**Kick-off: built-in closet for flats**

A housing developer wants a reach-in closet for bedrooms in Japanese flats. It is built into a room corner as a kit with its own walls, doors, one shelf and a hanging rod. Floor and ceiling belong to the building, and the ceiling is 2,550 mm up. We expect 20,000 sets a year. It is a mid-priced product.

**Space**
- Footprint with the doors shut: at most 2,200 mm wide and 900 mm deep.
- Clear opening with the doors open: at least 1,300 mm.
- A bed often stands in front, so at no point may a door reach more than 400 mm out from the wall face.
- Anything on the floor across the opening: at most 10 mm high.

**Storage**
- The rod carries 500 N of clothes and the shelf 300 N, together, with no more than 8 mm of sag.
- Clothes on hangers are up to 480 mm wide, front to back, along the whole rod. Leave 1,350 mm free under the rod.
- Shelf top: no higher than 1,800 mm.

**Doors**
- Plain white fronts, with upright gaps of 10 mm at most.
- Opened ten times a day for ten years, with a hand force of 15 N at most.
- They stay shut, and stay open, by themselves.
- Someone will lean on an open door: 100 N sideways at its free edge must do no lasting damage.

**Fitting**
- Floors are up to 5 mm out of level across the opening.
- One carpenter hangs the doors alone. Nothing he lifts for that may exceed 16 kg.
- Once hung, the doors need at least 3 mm of adjustment each way, in height and sideways, with ordinary hand tools.

We are a joinery maker. Woodwork is ours; metal and plastic parts come from outside shops, so keep the number of different tools down and avoid left and right versions.

The designer's answer:

**What the brief turns into**

The hard requirements pull against each other: 1,300 mm clear, yet no door more than 400 mm into the room. The governing door load is the 100 N lean. The governing storage load is 500 N on a rod about 1.8 m long.

**1. Four narrow leaves, folding outward in two pairs**

I set the opening at 1,670 x 2,007 mm.
- Two hinged doors would each be about 830 mm wide and stand out about twice the limit.
- Two sliding doors clear only half the opening, 835 mm. Three on three tracks clear two thirds: even in a closet 2,200 mm wide, with a 1,908 mm opening, that is 1,272 mm.
- Pairs folding inward would sweep about 390 mm behind the track. With 480 mm of clothes and a 77 mm back wall behind that, the closet would be 947 mm deep from the track line alone.

Four leaves of 411.5 mm, folding outward, reach 390 mm from the track line, which is 360 mm from the wall face. Folded, they leave about 1,459 mm between the handles.

**2. Hollow leaves with solid edges**

A solid 28 mm MDF leaf would weigh 0.4115 x 1.98 x 0.028 x 750 = 17 kg, so a pair would be twice the limit. Instead, each leaf has a dowelled spruce frame, paper honeycomb and two 3 mm MDF skins, and weighs about 6.8 kg.

The stiles are the full 28 mm thick and form the rounded edges; the skins lie in their rebates. On the back, the skin stops 38 mm from the fold edge. The hinge pockets reach 32.3 mm, so each is cut in one piece of wood.

**3. A fold hinge hidden from the front**

Each pair has three hinges let into the leaves' backs. Two pins, 10 mm apart, are held by a zinc link, so the leaves fold almost back to back with 5 mm between them at the fold. Two pins alone would let the link tilt freely, so the glass-filled nylon cups carry meshing teeth that make both leaves turn equally.

The teeth on a cup's two ears are half a pitch apart. A cup therefore meshes with another one turned over, and one moulding serves all 12 places.

A sprung acetal plunger in each cup rides over a lobe on the link. It pushes the pair flat or folded, so no separate catch is needed. The middle hinge sits at mid-height and both handle screws go through the middle rail, so one fold-side stile, turned end for end, serves all four leaves. With the hinge off centre and a handle screw through the stile, there would be four versions.

**4. Running gear sized by the lean**

Folded, the pivot and runner are only 50 mm apart along the track. A 100 N push at the fold, at mid-height, gives 100 x 389 / 49.9 = 780 N, or 390 N each at top and bottom.
- **Top pivot pin, 6 mm.** With the pair at its lowest, 4 mm down, the lever is 19.75 mm: 390 x 19.75 / 21.2 = 363 MPa. Class 10.9 steel yields at 940 MPa.
- **Bottom stud, M8.** Screwed out by 5.5 mm, it has a lever of 18.75 mm: 390 x 18.75 / 26.5 = 276 MPa, in the same steel. The lead leaf's top stud, with a lever of 20 mm, gets 294 MPa.
- **Push at another height.** At the very top or bottom, one end takes nearly all 780 N. That doubles the stresses, to about 730 MPa at most, still below yield.
- **Guides.** Someone will also pull an open pair by its handle, 255 mm from the track. That presses the guides sideways with 255 / 50 = 5.1 times the pull, and a plain sliding guide could jam, so the guides are ball-bearing rollers.
- **Runner.** The lead leaf hangs from a carrier with four wheels on the track's 5 mm lips. Wheels and guide rollers share one acetal tyre and one bearing, 686.
- **Floor rail.** It is 7 mm high, with a 17.4 mm groove for the 17 mm roller.

**5. Uneven floors and adjustment**

The floor roller is on a sprung pin that follows a floor up to 6 mm high or low. The jamb leaf stands on an M8 stud and the lead leaf hangs on another. A 10 mm spanner turns them, and a set screw in the leaf's edge locks each. The upper stud gives 4 mm up or down. On the worst floor, levelling the leaves takes 2.5 mm of the lower one's travel, and 4 mm would leave only 1.5 mm. It therefore gives 2.5 + 3 = 5.5 mm each way, which needs a gap of 16.5 mm under the leaves.

The bottom seat slides 5 mm each way, and the top pivot block slides in the track. This sets the 8 mm jamb gap: the pivot is 33 mm from the jamb and the leaf's rounded corner sweeps 27.6 mm, which leaves room for the full 5 mm.

**6. Rod, hanger and shelf as one structure**

The rod is a 25 x 1.2 mm stainless tube. Unsupported in the middle, it would sag 5 x 500 x 1,796³ / (384 x 193,000 x 6,370) = 31 mm. A centre hanger halves the span and takes 5/8 of the load, 312 N.

The hanger hangs from a bearer between the shelf's front beam and back cleat, and puts about 272 N on the beam. The 40 x 50 mm pine beam alone would sag about 12 mm. Glued to the 15 mm plywood shelf, I estimate 4 mm, and about 6 mm with the shelf loaded. That is when new: under clothes that hang for years, creep adds 60 to 80% in pine and plywood, which makes about 10 mm. The beam must therefore become deeper than 50 mm, and be sized with creep before release.

Steel shoes hold the beam's ends. Blocking in the side walls takes the screws of shoes, side cleats and rod sockets.

**Making 20,000 sets**

| Family | Process | What it asks of the shape |
|---|---|---|
| Studs, leaf frames, beam, cleats | Sawn spruce and pine, jig-drilled; stiles and beam routed | Round pocket corners |
| Wall boards, skins, jambs, trim | Sawn MDF, painted | Plain rectangles where possible |
| Track, floor rail, pivot blocks | Extruded 6063, sawn, drilled | Constant section |
| Housings, carriers, links, handles, rod fittings | Die-cast zinc | Draft, even walls |
| Hinge cups, tyres, plungers | Moulded | Draft; play for moving parts |
| Pivot seats | Sintered steel, oiled | One thickness |
| Beam shoes | Stamped 1.5 mm steel | Corner relief; one shoe for both ends |
| Pins and studs | Class 10.9 bolt steel, zinc plated | Small collars |
| Shelf, packers | Sawn plywood | Stock thickness |
| Rod | Stainless tube, sawn and polished | Stock size |
| Springs | Coiled spring wire | Not solid at full travel |

Bought: screws, nails, dowels, bearings, plain pins, spring pins, clips, washers, pads and honeycomb.

**Order of building**

1. In the works, glue the leaves, assemble the hinges and join each pair. Fit handles, bottom pivots and sprung pins.
2. On site, stand the back and side walls with their blocking.
3. Screw the beam's shoes to the side walls. Lift in the beam, bearer, back cleat and rod as one frame, then fit the side cleats and shelf. The beam is 1,792 mm long and the opening 1,670 mm, so this comes before the front framing.
4. Build the front framing, and board its inside, the ceiling and the outer sides. Set head and jambs on packers, with the head level and 2,007 mm above the floor at mid-opening, and the jamb on the higher side cut to suit. Then screw up the track with runners and pivot blocks already in it.
5. Fit the front boards and trim, then the floor rail and seats.
6. Stand each pair in its seat with the top pin held down, and let the pin click into its block. The pair then stands alone while the carpenter fits the runner's housing to the lead leaf with two screws.
7. Set the gaps and lock everything.

**Check against the brief**

| Target | Verdict |
|---|---|
| Ceiling 2,550 mm | Met; built to it |
| Footprint 2,200 x 900 mm | Met: 1,962 x 774 mm, over the handles |
| Clear opening 1,300 mm | Met: about 1,459 mm |
| Doors within 400 mm of the wall | Met: about 360 mm |
| Floor obstacle 10 mm | Met: the rail is 7 mm high, and the heads of the two seat screws, 58 mm from the jambs, reach 7 + 2.5 = 9.5 mm. Heads 3.5 mm high would reach 10.5 mm, so these screws have low heads, which leave 0.5 mm for the tolerances of rail and seat |
| 500 N and 300 N, 8 mm sag | Missed over the years: an estimated 6 mm when new, about 10 mm with creep. Needs a deeper beam, then a test |
| Hangers 480 mm | Met: 532 mm at the rod's ends, behind the front returns |
| 1,350 mm under the rod | Met: 1,504 mm at the end sockets, more elsewhere |
| Shelf top 1,800 mm | Met: 1,625 mm |
| Plain white fronts, upright gaps 10 mm | Met as set: flat white leaves, with gaps of 8, 2 and 4 mm |
| Hand force 15 N | Estimated under 10 N; to be tested |
| Ten years' use | To be tested |
| Stays shut and open | Plungers provided; to be tested |
| 100 N lean | Pins and studs pass by sum; roller tyres, hinges and housing screws to be tested, with the push high up as well as at mid-height. High up, it may mark the tyres, which would then need a harder material |
| Floor 5 mm out | Met: 6 mm, with the leaf at its middle height |
| Lift of 16 kg | Estimated: two leaves at 6.8 kg plus fittings, about 14.5 kg. Board density and paint vary, so a finished pair must be weighed before release |
| Adjustment 3 mm | Met: 4 mm in height on a level floor, and 5.5 - 2.5 = 3 mm on the worst one; 5 mm sideways at the pivots |
| No left and right versions | Met for metal and plastic parts, and for the leaves' stiles: the fold-side one is turned end for end |
| 20,000 a year, mid-priced | Processes suit the volume, and moulds are kept to three and casting dies to seven; not costed, so the price has to be worked out before release |

**Weak spots I accept**
- The roller tyres have the least reserve, and a harder lean may mark them.
- A lead leaf with its fittings is about 7.2 kg, most of it skins and stiles.
- Runners enter from the track's ends, so the track comes down to change one.
- The rod sockets' screws are close to the rod and need a long bit.
- The shelf is longer than the opening is wide, so it is awkward to replace.

design.py (build123d, millimetres) builds the pieces and their assembly, and ends with product, the parts list, where each made piece names the folder of its shop programs. Part 1 of 2:

FILE: design.py
"""Built-in closet with two pairs of bifold doors, a shelf and a hanging rod. The track runs along x at y = 0."""
from math import acos, atan2, cos, degrees, radians, sin, sqrt, tan

from build123d import *


SIDES = (-1, 1)
UP, DOWN, FRONT, BACK, LEFT, RIGHT = Rot(), Rot(180, 0, 0), Rot(90, 0, 0), Rot(-90, 0, 0), Rot(0, -90, 0), Rot(0, 90, 0)
BASE, TOP = (Align.CENTER, Align.CENTER, Align.MIN), (Align.CENTER, Align.CENTER, Align.MAX)
BEHIND = (Align.CENTER, Align.MIN, Align.MIN)

# Holes for wood screws and dowels: clearance, countersink, pilot
CLEAR_4, SINK_4, PILOT_4 = 4.5, 8.1, 2.8
CLEAR_35, SINK_35, PILOT_35 = 4, 7.1, 2.5
CLEAR_3, SINK_3 = 3.4, 6.1
PILOT_DEPTH, CUP_PILOT, PLATE_PILOT = 39, 15, 37
DOWEL_D, DOWEL_L, DOWEL_SHORT, DOWEL_LONG = 8, 30, 12, 20
DOWEL_OFF = (DOWEL_LONG - DOWEL_SHORT) / 2

# Play: in reamed holes, in drilled or moulded ones, round routed pockets, along sawn lengths, and beside a skin; grip of press fits in acetal and in zinc
FIT, RUN, POCKET, SAWN, SEAM, GRIP, TIGHT = 0.1, 0.3, 0.3, 1, 0.2, 0.1, 0.03

# Door frame
OPEN_W, OPEN_H, JAMB_T, HEAD_T = 1670, 2007, 18, 45
JAMB_SCREWS = (150, 720, 1290, 1860)
PACKER_L, PACKER_W, PACKER_T = 60, 36, 6  # the fitter picks their thickness, to set the frame plumb and level in its rough opening
CASING_W, CASING_H, CASING_T = 75, 25, 9
TRACK_W, TRACK_H, TRACK_WALL, TRACK_LIP, TRACK_ROOF = 34, 27, 2.5, 5, 3  # the section inside the head
TRACK_SCREWS = [280 * (i - 2.5) for i in range(6)]
RAIL_W, RAIL_TOP, RAIL_H, RAIL_WALL, RAIL_FLOOR = 34, 24, 7, 1.5, 2
GUIDE_W = 17.4  # the track's slot and the rail's groove
RAIL_SCREWS = [275 * i for i in range(-2, 3)]
FLOOR_BITE = 12  # heights count from the room's flooring, which the seats' screws enter so far

# Recess
CEILING, BACK_Y, LINING = 2550, 655, 12
STUD_W, STUD_D, LINTEL_H = 55, 65, 90
BACK_STUDS = (-675, -225, 225, 675)
BLOCKING_T, BLOCKING_H, BLOCKING_Z = 30, 160, 1480
SKIRTING_H, SKIRTING_T, DADO_H, DADO_Z = 60, 6, 40, 950
QUIRK_Z, QUIRK_W, QUIRK_D = 25, 3, 2  # the groove along the dado rail
STUD_H, JACK_H = CEILING - LINING, OPEN_H + HEAD_T + PACKER_T
JACK_X = OPEN_W / 2 + JAMB_T + PACKER_T + STUD_W / 2
STUD_X = JACK_X + STUD_W
INSIDE, OUTSIDE = STUD_X - STUD_W / 2 - LINING, STUD_X + STUD_W / 2 + LINING
FRAME_Y = -TRACK_W / 2 - SAWN
FRAME_MID, FRAME_BACK = FRAME_Y + STUD_D / 2, FRAME_Y + STUD_D
FACE_Y, DEPTH = FRAME_Y - LINING, BACK_Y + LINING + STUD_D - FRAME_Y
RETURN_W, BLOCKING_Y = OUTSIDE - OPEN_W / 2, FRAME_BACK + STUD_D
TRIM_L = RETURN_W - CASING_W

# Shelf and rod
BEAM_Y, BEAM_Z, BEAM_D, BEAM_H, BEAM_REBATE = 240, 1575, 40, 50, 20
SHELF_T, CLEAT_T, BEARER_W, BEARER_DOWELS = 15, 20, 50, (-13, 13)  # the frame under the shelf
SIDE_CLEAT_L, SIDE_CLEAT_SCREWS = 340, (-90, 90)
SHOE_L, SHOE_T, SHOE_RELIEF, SHOE_CORNER, SHOE_SCREWS = 55, 1.5, 4, 2, ((15, 35), (35, 15))
ROD_D, ROD_WALL, ROD_Y, ROD_Z, ROD_BORE = 25, 1.2, 325, 1530, 25.5
SOCKET_D, SOCKET_L, FLANGE_D, FLANGE_T, SOCKET_SCREWS = 31, 16, 52, 3, (-20, 20)
RING_D, RING_W, STEM_D, HANGER_L, HANGER_SCREWS = 31, 22, 10, 58, (-22, 22)  # the hanger's plate
BEAM_L, ROD_L = 2 * INSIDE - 12, 2 * (INSIDE - FLANGE_T - SAWN)
CLEAT_H = BEAM_H - SHELF_T
CLEAT_Y, CLEAT_Z = BACK_Y - CLEAT_T, BEAM_Z + CLEAT_H / 2
BEARER_L, SIDE_CLEAT_Y = CLEAT_Y - BEAM_Y - BEAM_D, CLEAT_Y - SIDE_CLEAT_L / 2
HANGER_H = BEAM_Z - ROD_Z

# Leaves: x runs from the fold edge to the outer edge, z from the middle
LEAF_H, LEAF_T, FLOOR_GAP, JAMB_GAP, FOLD_GAP, CENTRE_GAP = 1978.5, 28, 16.5, 8, 2, 4
SKIN_T, STILE_W, CROSS_H = 3, 60, 60  # a dowelled frame and honeycomb between two skins
EDGE_R, EDGE_LIP = 3, 5  # the stiles form the rounded edges, and the skins lie in their rebates
HINGE_LAND = 38  # the back skin ends behind the hinges, so each pocket is cut in one piece of wood
HINGES = (-825, 0, 825)  # even about the middle, so that one fold stile suits every leaf
HANDLE_X, HANDLE_Z, HANDLE_CENTRES, HANDLE_H, HANDLE_OUT, HANDLE_T = 135, -19, 128, 10, 28, 6  # both screws pass through the middle rail, below its dowels
HANDLE_CORE, HANDLE_THREAD, SKIN_CLEAR = 23, 14, 5.5
LEAF_W = (OPEN_W - CENTRE_GAP) / 4 - (JAMB_GAP + FOLD_GAP) / 2
LEAF_Z, CORE_T = FLOOR_GAP + LEAF_H / 2, LEAF_T - 2 * SKIN_T
CROSS_L, HEAD_GAP = LEAF_W - 2 * STILE_W, OPEN_H - FLOOR_GAP - LEAF_H
CROSSES = [i * (LEAF_H - CROSS_H) / 2 for i in (-1, 0, 1)]
HANDLE_HOLES = [HANDLE_X + s * HANDLE_CENTRES / 2 for s in SIDES]

# Fold hinge: two toothed cups roll on each other, held together by a link
CUP_H, CUP_L, CUP_DEPTH, CUP_FLOOR, CUP_WALL, CUP_R = 42, 32, 8.5, 2.5, 2, 6
CUP_SCREW_X, CUP_SCREWS = 21, (-14, 14)
MODULE, TEETH, PRESSURE, BACKLASH, TIP_R, ROOT_R, ROOT_FILLET = 1.25, 8, 25, 0.15, 6.1, 3.7, 0.4  # stub teeth
PIN_D, PIN_L, PIN_DEPTH = 3, 40, 2.5  # pressed into the link
LINK_H, LINK_T, LINK_PLAY = 19, 6.5, 0.25
PITCH_R = MODULE * TEETH / 2
PIN_X = PITCH_R - FOLD_GAP / 2

# Its catch: in each cup a sprung plunger rides over a lobe on the link, and snaps the pair flat or folded
LOBE_AT, LOBE_R, LOBE_ANGLE = 3.25, 2.25, 45  # from the pin
PLUNGER_L, PLUNGER_W, PLUNGER_T, PLUNGER_SEAT = 12, 14, 3, 2.5  # from the centre of its nose
TUNNEL_X, TUNNEL_W, TUNNEL_TOP, CHANNEL_FLOOR = 6, 17.5, 4.5, 1.2
SPRING_D, SPRING_WIRE, SPRING_COILS, SPRING_FREE, SPRING_PLAY = 6, 1.1, 9, 21.5, 0.4  # 45 N at rest, 70 N on the lobe
BUMPER_D, BUMPER_T, BUMPER_Y, BUMPERS = 8, 2.2, 7, (-950, 950)  # clear pads on the fold edge stop the pair when it is flat

# Running gear: an open pair stops short of a full fold. It bears a sideways push of 100 N at its fold, which puts 390 N on each pivot and roller
PIVOT_IN, RUNNER_IN, SPLAY = 25, 21, 1.25  # from the leaves' outer edges; each open leaf's angle from fully folded
HOUSING_W, HOUSING_H, HOUSING_WALL, HOUSING_BORE, HOUSING_SCREWS = 15, 45, 2.5, 41, (55, 77)  # corner housings
PLATE_H, PLATE_D, PLATE_T, LEAD_IN = 115, 15, 3, 2  # their channels
STUD_M, STUD_PITCH, THREAD_IN, THREAD_DEPTH, THREAD_SINK = 8, 1.25, 20, 27, 11  # studs of class 10.9 set the height: the top ones by 4 each way, the bottom ones by 5.5, of which the floor may take 2.5
COLLAR_AF, COLLAR_T, RUN_OUT, SET_M, SET_L, SET_Z = 10, 3, 2, 4, 6, 10  # one spanner turns a stud, and a set screw in the leaf's edge locks it
JOURNAL_D, SHOULDER_D, SHOULDER_H, TOP_PIN, BOTTOM_PIN = 6, 8, 1, 23, 4.5
TOP_PIN_D, BOTTOM_PIN_D = JOURNAL_D - 0.02, JOURNAL_D - FIT  # the top one is ground, to slip into its roller's bearing
CLIP_D, CLIP_T, WASHER_T = 5, 0.7, 1.6
BOLT_IN, BOLT_RISE, BOLT_SINK, PIVOT_BITE = 19, 6, 13, 7  # the top pivot and floor guide are sprung pins: depth at rest, travel out and in
PEG_D, PEG_L, PEG_Z, PEG_BACK = 2, 16, 16, 2.5  # a peg in a slot keeps each pin captive, and draws it back
COIL_D, COIL_WIRE, COIL_COILS, COIL_FREE = 5.6, 0.5, 13, 31  # their springs
BEARING_D, BEARING_W, INNER_D = 13, 5, 8.2  # ball bearing 686, in every wheel and roller
WHEEL_D, WHEEL_LIP, WHEEL_EYE = 17, 1, 11  # its acetal tyre
CARRIER_L, CARRIER_W, CARRIER_H, BOSS_D, AXLES, AXLE_L = 35, 14.6, 11, 8.4, (-9.5, 9.5), 26  # four-wheel runner
BLOCK_TAIL, BLOCK_W, BLOCK_H, BLOCK_TONGUE, PAD_D, PAD_T = 12, 28, 15, 4.5, 12, 6  # the top pivot's block, whose pad stops the runner
LOCK_M, LOCK_X, LOCK_L, LOCK_T, CLEAR_6, SINK_6 = 6, -18, 20, 6, 6.6, 13.5  # a plate clamps it to the track's lips
SEAT_L, SEAT_TAIL, SEAT_SCREW, SEAT_SLIDE = 48, 10, -25, 5  # the bottom pivot's seat slides in the rail and is clamped by its screw
ARMS = 2 * (LEAF_W - PIN_X) - PIVOT_IN - RUNNER_IN
FOLDED_W = 2 * PITCH_R + (LEAF_T - 2 * PIN_DEPTH) * cos(radians(SPLAY)) + ARMS * sin(radians(SPLAY))
LEAN = degrees(atan2((PIVOT_IN - RUNNER_IN) * cos(radians(SPLAY)), FOLDED_W))  # the longer lead arm tips an open pair toward its jamb
PIVOT_X = OPEN_W / 2 - JAMB_GAP - PIVOT_IN
RUNNER_X = PIVOT_X - FOLDED_W / cos(radians(LEAN))
SWING, STROKE = 90 + LEAN - SPLAY, RUNNER_X - CENTRE_GAP / 2 - RUNNER_IN
NOSE_X = LOBE_AT * cos(radians(LOBE_ANGLE - SPLAY)) + sqrt((LOBE_R + PLUNGER_T / 2) ** 2 - (LOBE_AT * sin(radians(LOBE_ANGLE - SPLAY))) ** 2)
TUNNEL_END = CUP_L - PIN_X - CUP_WALL
SPRING_L, COIL_L = TUNNEL_END - NOSE_X - PLUNGER_SEAT, HOUSING_BORE - BOLT_IN
LIP_Z = OPEN_H + TRACK_LIP
AXLE_Z = LIP_Z + WHEEL_D / 2
TOP_COLLAR, BOTTOM_COLLAR = HEAD_GAP - SHOULDER_H - COLLAR_T, FLOOR_GAP - RAIL_H - COLLAR_T  # from the leaf's end, as are the next
WASHER_Z, GUIDE_OUT = HEAD_GAP + TRACK_LIP + (WHEEL_D + CARRIER_H) / 2, FLOOR_GAP - RAIL_FLOOR - WHEEL_LIP
BLOCK_NOSE = PIVOT_X - RUNNER_X - CARRIER_L / 2 - PAD_T

# Mouths of holes, each in its piece's own coordinates
JAMB_HOLES = [Pos(-JAMB_T / 2, 0, z) * LEFT for z in JAMB_SCREWS]
PACKER_HOLE = Pos(0, 0, PACKER_T)
JACK_HOLES = [Pos(-STUD_W / 2, 0, z) * LEFT for z in JAMB_SCREWS]
HEAD_HOLES = [Pos(x, 0, TRACK_H) * DOWN for x in TRACK_SCREWS]
LINTEL_HOLES = [Pos(x, 0, 0) * DOWN for x in TRACK_SCREWS]
TRACK_HOLES = [Pos(x, 0, TRACK_H - TRACK_ROOF) * DOWN for x in TRACK_SCREWS]
RAIL_HOLES = [Pos(x, 0, RAIL_FLOOR) for x in RAIL_SCREWS]
SEAT_HOLES = [Pos(s * (PIVOT_X + SEAT_SCREW), 0, RAIL_FLOOR) for s in SIDES]
WALL_SCREWS = [*[(SIDE_CLEAT_Y + y, CLEAT_Z) for y in SIDE_CLEAT_SCREWS], *[(BEAM_Y + y, BEAM_Z + z) for y, z in SHOE_SCREWS], *[(ROD_Y, ROD_Z + z) for z in SOCKET_SCREWS]]
SIDE_HOLES = [Pos(LINING / 2, y - FRAME_BACK, z) * RIGHT for y, z in WALL_SCREWS]
BLOCKING_HOLES = [Pos(BLOCKING_T / 2, y - BLOCKING_Y, z - BLOCKING_Z) * RIGHT for y, z in WALL_SCREWS]
BACK_HOLES = [Pos(x, 0, CLEAT_Z - STUD_H / 3) * FRONT for x in BACK_STUDS]
BACK_STUD_HOLE = Pos(0, 0, CLEAT_Z) * FRONT
BACK_CLEAT_HOLES = [Pos(x, 0, CLEAT_H / 2) * FRONT for x in BACK_STUDS]
SIDE_CLEAT_HOLES = [Pos(-CLEAT_T / 2, y, CLEAT_H / 2) * LEFT for y in SIDE_CLEAT_SCREWS]
FRONT_DOWELS = [Pos(x, 0, CLEAT_H / 2) * FRONT for x in BEARER_DOWELS]
BEAM_DOWELS = [Pos(x, BEAM_D, CLEAT_H / 2) * BACK for x in BEARER_DOWELS]
REAR_DOWELS = [Pos(x, BEARER_L, CLEAT_H / 2) * BACK for x in BEARER_DOWELS]
BEARER_HOLES = [Pos(0, ROD_Y + y - BEAM_Y - BEAM_D, 0) * DOWN for y in HANGER_SCREWS]
HANGER_HOLES = [Pos(0, y, HANGER_H - FLANGE_T) * DOWN for y in HANGER_SCREWS]
SOCKET_HOLES = [Pos(x, 0, FLANGE_T) for x in SOCKET_SCREWS]
FOLD_DOWELS = [Pos(STILE_W, 0, z) * RIGHT for z in CROSSES]
OUTER_DOWELS = [Pos(LEAF_W - STILE_W, 0, z) * LEFT for z in CROSSES]
CROSS_DOWELS = [Pos(STILE_W, 0, 0) * LEFT, Pos(LEAF_W - STILE_W, 0, 0) * RIGHT]
CROSS_HANDLES = [Pos(x, -LEAF_T / 2, HANDLE_Z) * FRONT for x in HANDLE_HOLES]
SKIN_HOLES = [Pos(x, HANDLE_Z, SKIN_T / 2) for x in HANDLE_HOLES]
POST_HOLES = [Pos(s * HANDLE_CENTRES / 2, 0, 0) * DOWN for s in SIDES]
CUP_HOLES = [Pos(PIN_X - CUP_SCREW_X, PIN_DEPTH - CUP_DEPTH + CUP_FLOOR, z) * BACK for z in CUP_SCREWS]
LINK_HOLES = [Pos(s * PITCH_R, 0, LINK_H / 2) for s in SIDES]
AXLE_HOLES = [Pos(x, BEARING_W - AXLE_L / 2, 0) * FRONT for x in AXLES]
CARRIER_HOLE = Pos(0, 0, CARRIER_H / 2)
PIVOT_HOLE, LOCK_HOLE = Pos(0, 0, -BLOCK_TONGUE) * DOWN, Pos(0, 0, -LOCK_T) * DOWN
SET_HOLE, PEG_HOLE = Pos(RUNNER_IN - PLATE_D + PLATE_T, 0, -SET_Z) * RIGHT, Pos(JOURNAL_D / 2, 0, -PEG_Z) * RIGHT
PLATE_HOLES = [Pos(RUNNER_IN - PLATE_D + PLATE_T, 0, -z) * RIGHT for z in HOUSING_SCREWS]


def drill(mouths, d, depth, countersink=None):
    with Locations(*mouths):
        if countersink:
            CounterSinkHole(d / 2, countersink / 2, depth, 90)
        else:
            Hole(d / 2, depth)


def board(width, depth, height, mouths=(), *hole):
    """A sawn board or timber, from the middle of its lower front edge, with one kind of hole at most."""
    with BuildPart() as part:
        Box(width, depth, height, align=BEHIND)
        if mouths:
            drill(mouths, *hole)
    return part.part


def turned(*outline):
    with BuildPart() as part:
        with BuildSketch(Plane.XZ):
            Polygon(*outline, align=None)
        revolve(axis=Axis.Z)
    return part.part


# ---- Recess

def make_stud():
    return board(STUD_W, STUD_D, STUD_H)


def make_back_stud():
    return board(STUD_W, STUD_D, STUD_H, [BACK_STUD_HOLE], PILOT_4, PILOT_DEPTH)


def make_jack_stud():
    with BuildPart() as stud:
        Box(STUD_W, STUD_D, JACK_H, align=BASE)
        drill(JACK_HOLES, PILOT_4, PILOT_DEPTH)
    return stud.part


def make_lintel():
    with BuildPart() as lintel:
        with Locations((0, FRAME_Y)):
            Box(2 * STUD_X - STUD_W, STUD_D, LINTEL_H, align=BEHIND)
        drill(LINTEL_HOLES, PILOT_4, PILOT_DEPTH)
    return lintel.part


def make_blocking():
    return board(BLOCKING_T, BACK_Y - STUD_D - BLOCKING_Y, BLOCKING_H, BLOCKING_HOLES, PILOT_4, BLOCKING_T)


def make_back_board():
    return board(2 * (OUTSIDE - LINING), LINING, STUD_H / 3)


def make_middle_board():
    return board(2 * (OUTSIDE - LINING), LINING, STUD_H / 3, BACK_HOLES, CLEAR_4, LINING)


def make_side_board():
    return board(LINING, BACK_Y - FRAME_BACK, STUD_H, SIDE_HOLES, CLEAR_4, LINING)


def make_outer_board():
    return board(LINING, DEPTH, CEILING)


def make_ceiling_board():
    return board(2 * (OUTSIDE - LINING), DEPTH, LINING)


def make_header_board():
    return board(2 * OUTSIDE, LINING, CEILING - OPEN_H)


def make_return_board():
    return board(RETURN_W, LINING, OPEN_H)


def make_inner_header():
    return board(2 * INSIDE - SAWN, LINING, STUD_H - OPEN_H)


def make_inner_return():
    return board(INSIDE - OPEN_W / 2, LINING, OPEN_H)


def make_back_skirting():
    return board(2 * INSIDE - SAWN, SKIRTING_T, SKIRTING_H)


def make_side_skirting():
    return board(SKIRTING_T, BACK_Y - SKIRTING_T - FRAME_BACK - LINING - SAWN, SKIRTING_H)


def make_front_skirting():
    return board(TRIM_L, SKIRTING_T, SKIRTING_H)


def make_dado_rail():
    with BuildPart() as rail:
        Box(TRIM_L, SKIRTING_T, DADO_H, align=BEHIND)
        with Locations((0, 0, QUIRK_Z)):
            Box(TRIM_L, 2 * QUIRK_D, QUIRK_W, mode=Mode.SUBTRACT)
    return rail.part


# ---- Door frame

def make_jamb():
    with BuildPart() as jamb:
        Box(JAMB_T, STUD_D, OPEN_H, align=BASE)
        drill(JAMB_HOLES, CLEAR_4, JAMB_T, SINK_4)
    return jamb.part


def make_head():
    with BuildPart() as head:
        with Locations((0, FRAME_Y)):
            Box(OPEN_W + 2 * JAMB_T, STUD_D, HEAD_T, align=BEHIND)
            Box(OPEN_W + 2 * JAMB_T, TRACK_W + SAWN, TRACK_H, align=BEHIND, mode=Mode.SUBTRACT)
        drill(HEAD_HOLES, CLEAR_4, HEAD_T - TRACK_H)
    return head.part


def make_packer():
    with BuildPart() as packer:
        Box(PACKER_L, PACKER_W, PACKER_T, align=BASE)
        drill([PACKER_HOLE], CLEAR_4, PACKER_T)
    return packer.part


def make_side_casing():
    return board(CASING_W, CASING_T, OPEN_H + CASING_H)


def make_head_casing():
    return board(OPEN_W, CASING_T, CASING_H)


def track_section():
    outer, inner, slot, roof = TRACK_W / 2, TRACK_W / 2 - TRACK_WALL, GUIDE_W / 2, TRACK_H - TRACK_ROOF
    half = [(outer, TRACK_H), (outer, 0), (slot, 0), (slot, TRACK_LIP), (inner, TRACK_LIP), (inner, roof)]
    return [(-y, z) for y, z in half] + half[::-1]


def rail_section():
    foot, top, groove, under = RAIL_W / 2, RAIL_TOP / 2, GUIDE_W / 2, RAIL_H - RAIL_WALL
    half = [(groove + RAIL_WALL, 0), (groove + RAIL_WALL, under), (top - 0.5, under), (foot - 2, 0), (foot, 0), (top, RAIL_H), (groove, RAIL_H), (groove, RAIL_FLOOR)]
    return half + [(-y, z) for y, z in half[::-1]]

def make_top_track():
    with BuildPart() as track:
        with BuildSketch(Plane.YZ):
            Polygon(*track_section(), align=None)
        extrude(amount=(OPEN_W - SAWN) / 2, both=True)
        drill(TRACK_HOLES, CLEAR_4, TRACK_ROOF, SINK_4)
    return track.part


def make_floor_rail():
    with BuildPart() as rail:
        with BuildSketch(Plane.YZ):
            Polygon(*rail_section(), align=None)
        extrude(amount=(OPEN_W - SAWN) / 2, both=True)
        drill(RAIL_HOLES, CLEAR_3, RAIL_FLOOR, SINK_3)
        drill(SEAT_HOLES, CLEAR_4, RAIL_FLOOR)
    return rail.part


# ---- Shelf and rod

def make_shelf():
    return board(2 * (INSIDE - SHOE_T - SAWN), BACK_Y - BEAM_Y - BEAM_D + BEAM_REBATE - SAWN, SHELF_T)

def make_beam():
    with BuildPart() as beam:
        Box(BEAM_L, BEAM_D, BEAM_H, align=BEHIND)
        with Locations((0, BEAM_D - BEAM_REBATE, CLEAT_H)):
            Box(BEAM_L, BEAM_REBATE, SHELF_T, align=BEHIND, mode=Mode.SUBTRACT)
        drill(BEAM_DOWELS, DOWEL_D, DOWEL_SHORT)
    return beam.part


def make_bearer():
    with BuildPart() as bearer:
        Box(BEARER_W, BEARER_L, CLEAT_H, align=BEHIND)
        drill(FRONT_DOWELS + REAR_DOWELS, DOWEL_D, DOWEL_LONG)
        drill(BEARER_HOLES, PILOT_4, CLEAT_H)
    return bearer.part


def make_back_cleat():
    with BuildPart() as cleat:
        Box(2 * (INSIDE - SAWN), CLEAT_T, CLEAT_H, align=BEHIND)
        drill(BACK_CLEAT_HOLES, CLEAR_4, CLEAT_T, SINK_4)
        drill(FRONT_DOWELS, DOWEL_D, DOWEL_SHORT)
    return cleat.part


def make_side_cleat():
    with BuildPart() as cleat:
        Box(CLEAT_T, SIDE_CLEAT_L, CLEAT_H, align=BASE)
        drill(SIDE_CLEAT_HOLES, CLEAR_4, CLEAT_T, SINK_4)
    return cleat.part


def make_beam_shoe():
    """A wall plate with two equal flanges, so that one shoe suits both ends of the beam."""
    with BuildPart() as shoe:
        with BuildSketch():
            with Locations((SHOE_T, SHOE_T)):
                Rectangle(BEAM_H - SHOE_T, BEAM_H - SHOE_T, align=Align.MIN)
            Rectangle(2 * SHOE_RELIEF, 2 * SHOE_RELIEF, mode=Mode.SUBTRACT)
            with Locations(*SHOE_SCREWS):
                Circle(CLEAR_4 / 2, mode=Mode.SUBTRACT)
        extrude(amount=SHOE_T)
        with BuildPart() as flange:
            with BuildSketch(Plane.YZ.offset(SHOE_RELIEF)) as section:
                Polygon((SHOE_T, 0), (SHOE_T, SHOE_T), (0, SHOE_T), (0, SHOE_L), (-SHOE_T, SHOE_L), (-SHOE_T, 0), align=None)
                fillet(section.vertices().sort_by_distance((0, SHOE_T))[0], SHOE_T)
                fillet(section.vertices().sort_by_distance((-SHOE_T, 0))[0], 2 * SHOE_T)
            extrude(amount=BEAM_H - SHOE_RELIEF, dir=(1, 0, 0))
            fillet(flange.edges().filter_by(Axis.Y).group_by(Axis.Z)[-1], SHOE_CORNER)
        mirror(flange.part, Plane((0, 0, 0), z_dir=(1, -1, 0)))
    return shoe.part


def make_rod():
    with BuildPart() as rod:
        with BuildSketch(Plane.YZ):
            Circle(ROD_D / 2)
            Circle(ROD_D / 2 - ROD_WALL, mode=Mode.SUBTRACT)
        extrude(amount=ROD_L / 2, both=True)
    return rod.part


def make_rod_socket():
    with BuildPart() as socket:
        Cylinder(FLANGE_D / 2, FLANGE_T, align=BASE)
        Cone(SOCKET_D / 2, SOCKET_D / 2 - 0.4, SOCKET_L, align=BASE)
        with Locations((0, 0, FLANGE_T)):
            Cone(ROD_BORE / 2, ROD_BORE / 2 + 0.4, SOCKET_L - FLANGE_T, align=BASE, mode=Mode.SUBTRACT)
        fillet(socket.edges().filter_by(GeomType.CIRCLE).filter_by_position(Axis.Z, FLANGE_T, SOCKET_L), 0.3)
        drill(SOCKET_HOLES, CLEAR_4, FLANGE_T, SINK_4)
    return socket.part


def make_rod_hanger(bored=True):
    with BuildPart() as hanger:
        with BuildSketch(Plane.YZ):
            Circle(RING_D / 2)
        extrude(amount=RING_W / 2, both=True, taper=1.5)
        Cylinder(STEM_D / 2, HANGER_H, align=BASE)
        with BuildSketch(Plane.YZ):
            with Locations((0, HANGER_H - FLANGE_T / 2)):
                Rectangle(HANGER_L, FLANGE_T + 0.4)
        extrude(amount=RING_W / 2, both=True, taper=1)
        with BuildSketch(Plane.XY.offset(HANGER_H)):
            RectangleRounded(RING_W, HANGER_L - 1, RING_W / 2 - 2)
        extrude(amount=-HANGER_H - RING_D, mode=Mode.INTERSECT)
        with Locations(RIGHT, LEFT):
            Cone(ROD_BORE / 2, ROD_BORE / 2 + 0.35, RING_W / 2, align=BASE, mode=Mode.SUBTRACT)
        with Locations((0, 0, HANGER_H)):
            Cone(2, 2.9, HANGER_H - RING_D / 2, align=TOP, mode=Mode.SUBTRACT)
        fillet(hanger.edges(Select.LAST).sort_by(Axis.Z)[0], 1)
        if bored:
            drill(HANGER_HOLES, CLEAR_4, FLANGE_T, SINK_4)
    return hanger.part


# ---- Leaves

def cup_pilots():
    return [Pos(CUP_SCREW_X, LEAF_T / 2 - CUP_DEPTH, z + dz) * BACK for z in HINGES for dz in CUP_SCREWS]


def housing_depths(inset):
    """From the leaf's outer edge to the floors of the channel's recess and of the corner's pocket."""
    return inset - RUNNER_IN + PLATE_D, inset + HOUSING_W / 2 + 0.5


def plate_pilots(inset):
    return [Pos(LEAF_W - housing_depths(inset)[0], 0, s * (LEAF_H / 2 - z)) * RIGHT for s in SIDES for z in HOUSING_SCREWS]


def stile_section(lands):
    """From the leaf's edge inward. lands: how far it stays at full thickness, on its -y and its +y side."""
    with BuildSketch() as section:
        Rectangle(STILE_W, LEAF_T, align=(Align.MIN, Align.CENTER))
        fillet(vertices().group_by(Axis.X)[0], EDGE_R)
        with Locations(*[(land, s * LEAF_T / 2) for s, land in zip(SIDES, lands)]):
            Rectangle(STILE_W, 2 * SKIN_T, align=(Align.MIN, Align.CENTER), mode=Mode.SUBTRACT)
    return section.sketch


def make_fold_stile():
    """Its +y side is the leaf's back. Turned end for end, it suits the leaves whose back is on the -y side."""
    with BuildPart() as stile:
        extrude(stile_section((EDGE_LIP, HINGE_LAND)), amount=LEAF_H / 2, both=True)
        with BuildSketch(Plane.XZ.offset(-LEAF_T / 2)):
            with Locations(*[(0, z) for z in HINGES]):
                RectangleRounded(2 * (CUP_L + POCKET), CUP_H + 2 * POCKET, CUP_R)
        extrude(amount=CUP_DEPTH, mode=Mode.SUBTRACT)
        drill(cup_pilots(), PILOT_35, CUP_PILOT)
        drill(FOLD_DOWELS, DOWEL_D, DOWEL_SHORT)
    return stile.part


def outer_stile(inset):
    with BuildPart() as stile:
        extrude(Pos(LEAF_W, 0) * Rot(0, 0, 180) * stile_section((EDGE_LIP, EDGE_LIP)), amount=LEAF_H / 2, both=True)
        for height, reach in zip((PLATE_H, HOUSING_H), housing_depths(inset)):
            with BuildSketch(Plane.YZ.offset(LEAF_W)):
                with Locations(*[(0, s * LEAF_H / 2) for s in SIDES]):
                    SlotOverall(2 * (height + POCKET), HOUSING_W + 2 * POCKET, rotation=90)
            extrude(amount=-reach, mode=Mode.SUBTRACT)
        drill(plate_pilots(inset), PILOT_4, PLATE_PILOT)
        drill(OUTER_DOWELS, DOWEL_D, DOWEL_SHORT)
    return stile.part


def make_pivot_stile():
    return outer_stile(PIVOT_IN)


def make_runner_stile():
    return outer_stile(RUNNER_IN)


def cross_rail(handle):
    with BuildPart() as rail:
        with Locations((LEAF_W / 2, 0)):
            Box(CROSS_L, CORE_T, CROSS_H)
        drill(CROSS_DOWELS, DOWEL_D, DOWEL_LONG)
        if handle:
            drill(CROSS_HANDLES, CLEAR_4, LEAF_T)
    return rail.part


def make_end_rail():
    return cross_rail(False)


def make_middle_rail():
    """Every middle rail is bored for a handle."""
    return cross_rail(True)


def skin(land, mouths=()):
    """A plain rectangle, which the stiles' rebates locate in the press."""
    with BuildPart() as part:
        with Locations((land + SEAM, 0)):
            Box(LEAF_W - land - EDGE_LIP - 2 * SEAM, LEAF_H, SKIN_T, align=(Align.MIN, Align.CENTER, Align.CENTER))
        if mouths:
            drill(mouths, SKIN_CLEAR, SKIN_T)
    return part.part


def make_jamb_face():
    return skin(EDGE_LIP)


def make_lead_face():
    return skin(EDGE_LIP, SKIN_HOLES)


def make_jamb_back():
    return skin(HINGE_LAND)


def make_lead_back():
    return skin(HINGE_LAND, SKIN_HOLES)


def make_handle(bored=True):
    """Standard furniture handle: M4 at 128 centres."""
    with BuildPart() as handle:
        with BuildSketch(Plane.XY.offset(HANDLE_OUT)):
            RectangleRounded(HANDLE_CENTRES + HANDLE_H, HANDLE_H, 1.5)
        extrude(amount=-HANDLE_OUT, taper=0.75)
        with BuildSketch(Plane.XZ):
            Trapezoid(HANDLE_CENTRES - HANDLE_H + 1.5, HANDLE_OUT - HANDLE_T, 88, align=(Align.CENTER, Align.MIN))
            fillet(vertices().group_by(Axis.Y)[-1], 1.5)
        extrude(amount=HANDLE_H, both=True, mode=Mode.SUBTRACT)
        if bored:
            drill(POST_HOLES, 3.3, HANDLE_CORE)
            drill(POST_HOLES, 4, HANDLE_THREAD)
    return handle.part


# ---- Fold hinge

def tooth():
    """The root circle with one involute tooth along x, as a sketch."""
    angle = radians(PRESSURE)
    base = PITCH_R * cos(angle)

    def flank(r, s):
        pressure = acos(min(base / r, 1))
        half = radians(90 / TEETH) - BACKLASH / 2 / PITCH_R + tan(angle) - angle - tan(pressure) + pressure
        return Vector(r, 0).rotate(Axis.Z, s * degrees(half))

    with BuildSketch() as sketch:
        with BuildLine():
            for s in SIDES:
                Polyline((0, 0), (0, flank(base, s).Y), flank(base, s))
                ThreePointArc(flank(base, s), flank((base + TIP_R) / 2, s), flank(TIP_R, s))
            Line(flank(TIP_R, -1), flank(TIP_R, 1))
        make_face()
        Circle(ROOT_R)
        fillet(vertices().filter_by_position(Axis.X, 0, ROOT_R - 0.05), ROOT_FILLET)
    return sketch.sketch


def make_hinge_cup(bored=True):
    """About its pin. The two ears' teeth are half a pitch apart, so a cup meshes with a second one turned over."""
    floor, ear, gear, mouth = PIN_DEPTH - CUP_DEPTH, LINK_H / 2 + LINK_PLAY, tooth(), Plane.YZ.offset(-TUNNEL_X)
    with BuildPart() as cup:
        with BuildSketch(Plane.XZ.offset(-PIN_DEPTH)):
            with Locations((PIN_X, 0)):
                RectangleRounded(2 * CUP_L, CUP_H, CUP_R)
        extrude(amount=CUP_DEPTH, taper=1)
        with BuildSketch(Plane.XZ.offset(-PIN_DEPTH)):
            with Locations((PIN_X, 0)):
                RectangleRounded(2 * (CUP_L - CUP_WALL), CUP_H - 2 * CUP_WALL, CUP_R - CUP_WALL)
        extrude(amount=CUP_DEPTH - CUP_FLOOR, taper=1, mode=Mode.SUBTRACT)
        fillet(cup.edges(Select.LAST).group_by(Axis.Y)[0], 0.8)
        split(bisect_by=Plane.YZ.offset(PIN_X), keep=Keep.BOTTOM)
        with Locations((-ROOT_R / 2, floor + CUP_FLOOR)):
            Box(CUP_L, CUP_L, CUP_H, align=(Align.MIN, Align.MIN, Align.CENTER), mode=Mode.SUBTRACT)
        with BuildSketch(Plane.XZ.offset(-floor - CUP_FLOOR)):
            with Locations((-TUNNEL_END - CUP_WALL / 2, 0)):
                Rectangle(TUNNEL_END, TUNNEL_W, align=(Align.MIN, Align.CENTER))
        extrude(amount=floor + CUP_FLOOR - TUNNEL_TOP, taper=1)
        with Locations((-TUNNEL_X, floor + CHANNEL_FLOOR)):
            Box(CUP_L, CUP_L, 2 * ear, align=(Align.MIN, Align.MIN, Align.CENTER), mode=Mode.SUBTRACT)
        with BuildSketch(mouth):
            Rectangle(PLUNGER_T + SPRING_PLAY, PLUNGER_W + SPRING_PLAY)
        extrude(amount=-PLUNGER_L - 2, taper=0.5, mode=Mode.SUBTRACT)
        with BuildSketch(mouth):
            Circle(SPRING_D / 2 + SPRING_PLAY - FIT)
        extrude(amount=TUNNEL_X - TUNNEL_END, taper=0.5, mode=Mode.SUBTRACT)
        for s, first in ((1, 0), (-1, 180 / TEETH)):
            with BuildSketch(Plane.XY.offset(s * ear)):
                Rectangle(2 * ROOT_R, -floor, align=(Align.CENTER, Align.MAX))
                with PolarLocations(0, 3, first, 3 * 360 / TEETH):
                    add(gear)
            extrude(amount=s * (CUP_H / 2 - ear))
        drill(CUP_HOLES, CLEAR_35, CUP_FLOOR, SINK_35)
        if bored:
            Hole((PIN_D + FIT) / 2)
    return cup.part


def make_hinge_link(bored=True):
    with BuildPart() as link:
        with BuildSketch():
            SlotCenterToCenter(2 * PITCH_R, LINK_T)
            with Locations(*[Pos(s * PITCH_R, 0) * Rot(0, 0, 90 - s * LOBE_ANGLE) * Pos(LOBE_AT, 0) for s in SIDES]):
                Circle(LOBE_R)
        extrude(amount=LINK_H / 2, both=True, taper=1)
        if bored:
            drill(LINK_HOLES, PIN_D - TIGHT, LINK_H)
    return link.part


def make_plunger():
    """A fork with a round nose on the z axis; the spring lies between its legs."""
    with BuildPart() as plunger:
        with BuildSketch():
            Circle(PLUNGER_T / 2)
            Rectangle(PLUNGER_L, PLUNGER_T, align=(Align.MAX, Align.CENTER))
        extrude(amount=PLUNGER_W / 2, both=True)
        with Locations((-PLUNGER_SEAT, 0)):
            Box(PLUNGER_L, PLUNGER_T, SPRING_D + SPRING_PLAY, align=(Align.MAX, Align.CENTER, Align.CENTER), mode=Mode.SUBTRACT)
    return plunger.part


def tube(outside, inside, length):
    return turned((inside / 2, 0), (outside / 2, 0), (outside / 2, length), (inside / 2, length))


def make_hinge_spring():
    return tube(SPRING_D, SPRING_D - 2 * SPRING_WIRE, SPRING_L)


# ---- Running gear

def housing_body():
    """A channel let into a leaf's outer edge, with a barrel behind it at the corner, round the z axis."""
    back, inside = RUNNER_IN - PLATE_D, HOUSING_W - 2 * HOUSING_WALL
    with BuildPart() as housing:
        for height, depth in ((PLATE_H, PLATE_D), (HOUSING_H, -back - HOUSING_W / 2)):
            with BuildSketch(Plane.YZ.offset(back)):
                SlotOverall(2 * height, HOUSING_W, rotation=90)
            extrude(amount=depth, taper=0.6)
        chamfer(housing.edges().group_by(Axis.X)[0], LEAD_IN)
        split(bisect_by=Plane.XY, keep=Keep.BOTTOM)
        with BuildSketch(Plane.YZ.offset(RUNNER_IN)):
            with Locations((0, -PLATE_H / 2)):
                SlotOverall(PLATE_H - 2 * HOUSING_WALL, inside, rotation=90)
        extrude(amount=PLATE_T - PLATE_D, taper=1, mode=Mode.SUBTRACT)
        fillet(housing.edges(Select.LAST).group_by(Axis.X)[0], 0.5)
        drill(PLATE_HOLES, CLEAR_4, PLATE_T, SINK_4)
    return housing.part


def make_housing():
    with BuildPart() as housing:
        add(housing_body())
        drill([UP], STUD_M, THREAD_DEPTH, THREAD_SINK)
        drill([UP], 6.8, HOUSING_BORE)
        drill([SET_HOLE], SET_M, SET_HOLE.position.X)
    return housing.part


def make_pin_housing(bored=True):
    """The ends of its slot stop the pin's peg."""
    with BuildPart() as housing:
        add(housing_body())
        with BuildSketch(Plane.YZ):
            with Locations((0, (BOLT_RISE - BOLT_SINK) / 2 - PEG_Z)):
                SlotOverall(BOLT_RISE + BOLT_SINK + PEG_D - FIT, PEG_D + FIT, rotation=90)
        extrude(amount=PLATE_D, taper=-1, mode=Mode.SUBTRACT)
        if bored:
            drill([UP], JOURNAL_D + FIT, HOUSING_BORE)
    return housing.part


def stud(collar, shoulder, pin, pin_d):
    """A thread for the height, a hexagon for the spanner, and a plain pin; z = 0 is the leaf's end."""
    with BuildPart() as part:
        with Locations((0, 0, -THREAD_IN)):
            Cylinder(STUD_M / 2, THREAD_IN + collar - RUN_OUT, align=BASE)
        Cylinder((STUD_M - 0.65 * STUD_PITCH) / 2, collar, align=BASE)
        with BuildSketch(Plane.XY.offset(collar)):
            RegularPolygon(COLLAR_AF / 2, 6, major_radius=False)
        extrude(amount=COLLAR_T)
        with Locations((0, 0, collar)):
            Cylinder(SHOULDER_D / 2, COLLAR_T + shoulder, align=BASE)
            Cylinder(pin_d / 2, COLLAR_T + shoulder + pin, align=BASE)
        chamfer(part.edges().sort_by(Axis.Z)[-1], 0.4)
    return part.part


def make_bottom_stud():
    """The jamb leaf's bottom pivot."""
    return stud(BOTTOM_COLLAR, 0, BOTTOM_PIN, BOTTOM_PIN_D)


def make_top_stud():
    """The lead leaf hangs on it."""
    with BuildPart() as part:
        add(stud(TOP_COLLAR, SHOULDER_H, TOP_PIN, TOP_PIN_D))
        with BuildSketch(Plane.XY.offset(WASHER_Z + WASHER_T)):  # groove for DIN 6799 5
            Circle(JOURNAL_D)
            Circle(CLIP_D / 2, mode=Mode.SUBTRACT)
        extrude(amount=CLIP_T + 0.05, mode=Mode.SUBTRACT)
    return part.part


def sprung_pin(out):
    """z = 0 is the leaf's end."""
    with BuildPart() as pin:
        with Locations((0, 0, -BOLT_IN)):
            Cylinder(JOURNAL_D / 2, BOLT_IN + out, align=BASE)
        chamfer(pin.edges().sort_by(Axis.Z)[-1], 0.4)
        drill([PEG_HOLE], PEG_D, JOURNAL_D)
    return pin.part


def make_pivot_pin():
    """The jamb leaf's top pivot: it clicks into its block when the pair is stood up, and follows the leaf's height."""
    return sprung_pin(HEAD_GAP + PIVOT_BITE)


def make_guide_pin():
    """It keeps the floor roller down in the rail's groove, where the floor is up to 6 high or low."""
    return sprung_pin(GUIDE_OUT)

def make_pin_spring():
    return tube(COIL_D, COIL_D - 2 * COIL_WIRE, COIL_L)


def make_carrier(bored=True):
    """Its bosses touch only the bearings' inner rings."""
    with BuildPart() as carrier:
        with BuildSketch(Plane.XZ):
            SlotOverall(CARRIER_L, CARRIER_H)
        extrude(amount=CARRIER_W / 2, both=True, taper=0.75)
        with Locations(*[Pos(x, 0, 0) * FRONT for x in AXLES]):
            Cylinder(BOSS_D / 2, AXLE_L - 2 * BEARING_W)
        Cylinder(BOSS_D / 2, WHEEL_D / 2 - FIT, align=TOP)
        if bored:
            drill([CARRIER_HOLE], JOURNAL_D + FIT, WHEEL_D)
            drill(AXLE_HOLES, JOURNAL_D - TIGHT, AXLE_L)
    return carrier.part

def make_wheel():
    """A tyre for a bearing that stands on z = 0. It serves as the runners' wheels and as the guide rollers."""
    with BuildPart() as wheel:
        Cylinder(WHEEL_D / 2, BEARING_W + WHEEL_LIP, align=BASE)
        chamfer(wheel.edges().filter_by(GeomType.CIRCLE), 0.4)
        Cylinder((BEARING_D - GRIP) / 2, BEARING_W, align=BASE, mode=Mode.SUBTRACT)
        Hole(WHEEL_EYE / 2)
    return wheel.part


def block_section():
    half = [(BLOCK_W / 2, BLOCK_H), (BLOCK_W / 2, 0), ((GUIDE_W - RUN) / 2, 0), ((GUIDE_W - RUN) / 2, -BLOCK_TONGUE)]
    return [(-y, z) for y, z in half] + half[::-1]


def make_pivot_block():
    """Its tongue fills the track's slot, and takes the pin close above the leaf."""
    with BuildPart() as block:
        with BuildSketch(Plane.YZ.offset(-BLOCK_NOSE)):
            Polygon(*block_section(), align=None)
        extrude(amount=BLOCK_NOSE + BLOCK_TAIL)
        drill([PIVOT_HOLE], JOURNAL_D + RUN, PIVOT_BITE + BLOCK_TONGUE - TRACK_LIP)
        with Locations((LOCK_X, 0)):
            Hole(LOCK_M / 2)
    return block.part


def make_lock_plate():
    with BuildPart() as plate:
        Box(LOCK_L, BLOCK_W, LOCK_T, align=TOP)
        drill([LOCK_HOLE], CLEAR_6, LOCK_T, SINK_6)
    return plate.part


def make_pivot_seat():
    """Sintered and filled with oil."""
    with BuildPart() as seat:
        with BuildSketch():
            with Locations((SEAT_TAIL - SEAT_L / 2, 0)):
                RectangleRounded(SEAT_L, GUIDE_W - RUN, 2)
            Circle((JOURNAL_D + FIT) / 2, mode=Mode.SUBTRACT)
            with Locations((SEAT_SCREW, 0)):
                SlotCenterToCenter(2 * SEAT_SLIDE, CLEAR_4, mode=Mode.SUBTRACT)
        extrude(amount=RAIL_H - RAIL_FLOOR)
    return seat.part


# ---- Bought parts

def make_wood_screw(d, length):
    return turned((0, 0), (0, -length), (0.15, -length), (d / 2, 1.2 * d - length), (d / 2, -d / 2), (d, 0))


def make_pan_screw(d, length, head):
    return turned((0, head), (0, -length), (d / 2 - 0.5, -length), (d / 2, 0.5 - length), (d / 2, 0), (4, 0), (4, head / 2), (2.5, head))


def make_dowel_pin(d, length):
    return turned((0, 0), (0.4 * d, 0), (d / 2, 0.1 * d), (d / 2, length - 0.1 * d), (0.4 * d, length), (0, length))


def make_dowel():
    with BuildPart() as dowel:
        Cylinder(DOWEL_D / 2, DOWEL_L)
        chamfer(dowel.edges().filter_by(GeomType.CIRCLE), 1)
    return dowel.part


def make_nail():
    """Driven until its head is flush."""
    return turned((0, 0), (0, -100), (1.9, -94), (1.9, -1.7), (4.2, -1.1), (4.2, 0))


def make_lock_screw():
    return turned((0, 0), (0, -20), (2.4, -20), (3, -19.4), (3, -3.72), (6.72, 0))


def make_washer():
    return tube(12, 6.4, WASHER_T)


def make_pad(d, height):
    return turned((0, 0), (0, -height), (0.42 * d, -height), (d / 2, 0))


def make_set_screw():
    """From its brass tip, which spares the stud's thread."""
    return turned((0, 0), (0.95, 0), (0.95, 0.9), (SET_M / 2, 0.9), (SET_M / 2, SET_L), (1, SET_L), (1, SET_L - 2.5), (0, SET_L - 2.5))


def make_peg():
    with BuildPart() as peg:
        Cylinder(PEG_D / 2, PEG_L, align=TOP)
        chamfer(peg.edges().filter_by(GeomType.CIRCLE), 0.45, 0.2)
        Hole(PEG_D / 2 - 0.4)
        with Locations((0, -PEG_D / 2)):
            Box(0.24, PEG_D, PEG_L, align=TOP, mode=Mode.SUBTRACT)
    return peg.part


def make_inner_ring():
    return tube(INNER_D, JOURNAL_D, BEARING_W)


def make_outer_ring():
    bore, rim, outside = INNER_D / 2 + FIT, WHEEL_EYE / 2, BEARING_D / 2
    return turned((bore, 0.3), (rim, 0.3), (rim, 0), (outside, 0), (outside, BEARING_W), (rim, BEARING_W), (rim, BEARING_W - 0.3), (bore, BEARING_W - 0.3))


def make_clip():
    with BuildPart() as clip:
        with BuildSketch():
            Circle(5.5)
            Circle(CLIP_D / 2, mode=Mode.SUBTRACT)
            Rectangle(6, 4.2, align=(Align.MIN, Align.CENTER), mode=Mode.SUBTRACT)
        extrude(amount=CLIP_T)
    return clip.part


def make_honeycomb():
    with BuildPart() as core:
        Box(CROSS_L, CORE_T, CROSSES[-1] - CROSS_H)
    return core.part


if __name__ == "__main__":
    def facing(s):
        """Turns a piece of the right side round for the left."""
        return Rot(0, 0, 90 - 90 * s)

    def leaf_at(s, x, inset, lean):
        return Pos(s * x, 0, LEAF_Z) * Rot(0, 0, 90 + s * lean) * Pos(inset - LEAF_W, 0, 0)

    jamb_leaves = [leaf_at(s, PIVOT_X, PIVOT_IN, LEAN - SPLAY) for s in SIDES]
    lead_leaves = [leaf_at(s, RUNNER_X, RUNNER_IN, LEAN + SPLAY) for s in SIDES]
    leaves, hands, insets = jamb_leaves + lead_leaves, (-1, 1, 1, -1), (PIVOT_IN, PIVOT_IN, RUNNER_IN, RUNNER_IN)
    backs = [leaf * Pos(0, h * (LEAF_T - SKIN_T) / 2, 0) * FRONT for leaf, h in zip(leaves, hands)]
    faces = [leaf * Pos(0, -h * (LEAF_T - SKIN_T) / 2, 0) * FRONT for leaf, h in zip(leaves, hands)]
    cups = [leaf * Pos(PIN_X, h * (LEAF_T / 2 - PIN_DEPTH), z) * Rot(0, 90 + 90 * h, 90 - 90 * h) for leaf, h in zip(leaves, hands) for z in HINGES]
    links = [at * Rot(0, 0, 90 - SPLAY) * Pos(PITCH_R, 0, 0) for at in cups[:6]]
    hinge_springs = [at * Pos(-TUNNEL_END, 0, 0) * RIGHT for at in cups]
    tops = [leaf * Pos(LEAF_W - inset, 0, LEAF_H / 2) for leaf, inset in zip(leaves, insets)]
    bottoms = [leaf * Pos(LEAF_W - inset, 0, -LEAF_H / 2) * DOWN for leaf, inset in zip(leaves, insets)]
    threaded, sprung = bottoms[:2] + tops[2:], tops[:2] + bottoms[2:]
    pin_springs = [at * Pos(0, 0, -HOUSING_BORE) for at in sprung]
    handles = [leaf * Pos(HANDLE_X, s * LEAF_T / 2, HANDLE_Z) * Rot(-90 * s, 0, 0) for leaf, s in zip(lead_leaves, SIDES)]
    carriers = [Pos(s * RUNNER_X, 0, AXLE_Z) for s in SIDES]
    axles = [at * Pos(x, 0, 0) * FRONT for at in carriers for x in AXLES]
    wheels = [at * way * Pos(0, 0, AXLE_L / 2 - BEARING_W) for at in axles for way in (DOWN, UP)]
    top_rollers, floor_rollers = [at * Pos(0, 0, HEAD_GAP) for at in tops[2:]], [at * Pos(0, 0, GUIDE_OUT - BEARING_W) for at in bottoms[2:]]
    blocks = [Pos(s * PIVOT_X, 0, LIP_Z) * facing(s) for s in SIDES]
    locks = [at * Pos(LOCK_X, 0, -TRACK_LIP) for at in blocks]
    jambs = [Pos(s * (OPEN_W + JAMB_T) / 2, FRAME_MID, 0) * facing(s) for s in SIDES]
    packers = [*[at * hole * Pos(0, 0, -JAMB_T - PACKER_T) * Rot(0, 0, 90) for at in jambs for hole in JAMB_HOLES], *[Pos(x, 0, OPEN_H + HEAD_T) for x in TRACK_SCREWS]]
    side_cleats = [Pos(s * (INSIDE - CLEAT_T / 2), SIDE_CLEAT_Y, BEAM_Z) * facing(s) for s in SIDES]
    shoes = [Location(Plane((s * INSIDE, BEAM_Y, BEAM_Z), (0, s < 0, s > 0), (-s, 0, 0))) for s in SIDES]
    sockets = [Pos(s * INSIDE, ROD_Y, ROD_Z) * Rot(0, -90 * s, 0) for s in SIDES]
    back_cleat, bearer, hanger = Pos(0, CLEAT_Y, BEAM_Z), Pos(0, BEAM_Y + BEAM_D, BEAM_Z), Pos(0, ROD_Y, ROD_Z)
    blocking_x = INSIDE + LINING + BLOCKING_T / 2
    nails = [*[Pos(s * blocking_x, y, BLOCKING_Z + BLOCKING_H * k / 4) * way for s in SIDES for y, way in ((FRAME_BACK, FRONT), (BACK_Y, BACK)) for k in (1, 3)],
             *[Pos(s * (OUTSIDE - LINING), FRAME_MID, z) * Rot(0, 90 * s, 0) for s in SIDES for z in (300, 1000, 1700, JACK_H + 25, JACK_H + 65)],
             *[Pos(s * STUD_X, FRAME_Y, z) * FRONT for s in SIDES for z in (450, 1250, 2350)]]
    dowel, long_screw, short_screw = make_dowel(), make_wood_screw(4, 60), make_wood_screw(4, 35)
    cup, cup_screw, plate_screw, wheel = make_hinge_cup(), make_wood_screw(3.5, 16), make_wood_screw(4, 40), make_wheel()

    assembly = Compound(children=[
        *[Pos(s * STUD_X, y, 0) * make_stud() for y in (FRAME_Y, BACK_Y - STUD_D, FRAME_BACK) for s in SIDES],  # Stud
        *[Pos(x, BACK_Y + LINING, 0) * make_back_stud() for x in BACK_STUDS],  # Back stud
        *[Pos(s * JACK_X, FRAME_MID, 0) * facing(s) * make_jack_stud() for s in SIDES],  # Jack stud
        Pos(0, 0, JACK_H) * make_lintel(),  # Lintel-1
        *[Pos(s * blocking_x, BLOCKING_Y, BLOCKING_Z) * make_blocking() for s in SIDES],  # Blocking
        *[at * make_nail() for at in nails],  # Nail
        *[Pos(0, BACK_Y, k * STUD_H / 3) * make_back_board() for k in (0, 2)],  # Back board
        Pos(0, BACK_Y, STUD_H / 3) * make_middle_board(),  # Middle board-1
        *[Pos(s * (INSIDE + LINING / 2), FRAME_BACK, 0) * make_side_board() for s in SIDES],  # Side board
        *[Pos(s * (OUTSIDE - LINING / 2), FRAME_Y, 0) * make_outer_board() for s in SIDES],  # Outer board
        Pos(0, FRAME_Y, STUD_H) * make_ceiling_board(),  # Ceiling board-1
        Pos(0, FACE_Y, OPEN_H) * make_header_board(),  # Header board-1
        *[Pos(s * (OUTSIDE - RETURN_W / 2), FACE_Y, 0) * make_return_board() for s in SIDES],  # Return board
        Pos(0, FRAME_BACK, OPEN_H) * make_inner_header(),  # Inner header-1
        *[Pos(s * (INSIDE + OPEN_W / 2) / 2, FRAME_BACK, 0) * make_inner_return() for s in SIDES],  # Inner return
        Pos(0, BACK_Y - SKIRTING_T, 0) * make_back_skirting(),  # Back skirting-1
        *[Pos(s * (INSIDE - SKIRTING_T / 2), FRAME_BACK + LINING, 0) * make_side_skirting() for s in SIDES],  # Side skirting
        *[Pos(s * (OUTSIDE - TRIM_L / 2), FACE_Y - SKIRTING_T, 0) * make_front_skirting() for s in SIDES],  # Front skirting
        *[Pos(s * (OUTSIDE - TRIM_L / 2), FACE_Y - SKIRTING_T, DADO_Z) * make_dado_rail() for s in SIDES],  # Dado rail
        *[at * make_jamb() for at in jambs],  # Jamb
        *[at * hole * long_screw for at in jambs for hole in JAMB_HOLES],  # Jamb screw
        Pos(0, 0, OPEN_H) * make_head(),  # Head-1
        *[at * make_packer() for at in packers],  # Packer
        *[Pos(s * (OPEN_W + CASING_W) / 2, FACE_Y - CASING_T, 0) * make_side_casing() for s in SIDES],  # Side casing
        Pos(0, FACE_Y - CASING_T, OPEN_H) * make_head_casing(),  # Head casing-1
        Pos(0, 0, OPEN_H) * make_top_track(),  # Top track-1
        *[Pos(0, 0, OPEN_H) * hole * long_screw for hole in TRACK_HOLES],  # Track screw
        Pos(0, 0, 0) * make_floor_rail(),  # Floor rail-1
        *[hole * make_wood_screw(3, 12) for hole in RAIL_HOLES],  # Floor screw
        *[hole * Pos(0, 0, RAIL_H - RAIL_FLOOR) * make_pan_screw(4.2, RAIL_H + FLOOR_BITE, 2.5) for hole in SEAT_HOLES],  # Seat screw
        Pos(0, BEAM_Y + BEAM_D - BEAM_REBATE, BEAM_Z + CLEAT_H) * make_shelf(),  # Shelf-1
        Pos(0, BEAM_Y, BEAM_Z) * make_beam(),  # Beam-1
        bearer * make_bearer(),  # Bearer-1
        back_cleat * make_back_cleat(),  # Back cleat-1
        *[bearer * hole * Pos(0, 0, -DOWEL_OFF) * dowel for hole in FRONT_DOWELS + REAR_DOWELS],  # Shelf dowel
        *[back_cleat * hole * long_screw for hole in BACK_CLEAT_HOLES],  # Back screw

        *[at * make_side_cleat() for at in side_cleats],  # Side cleat
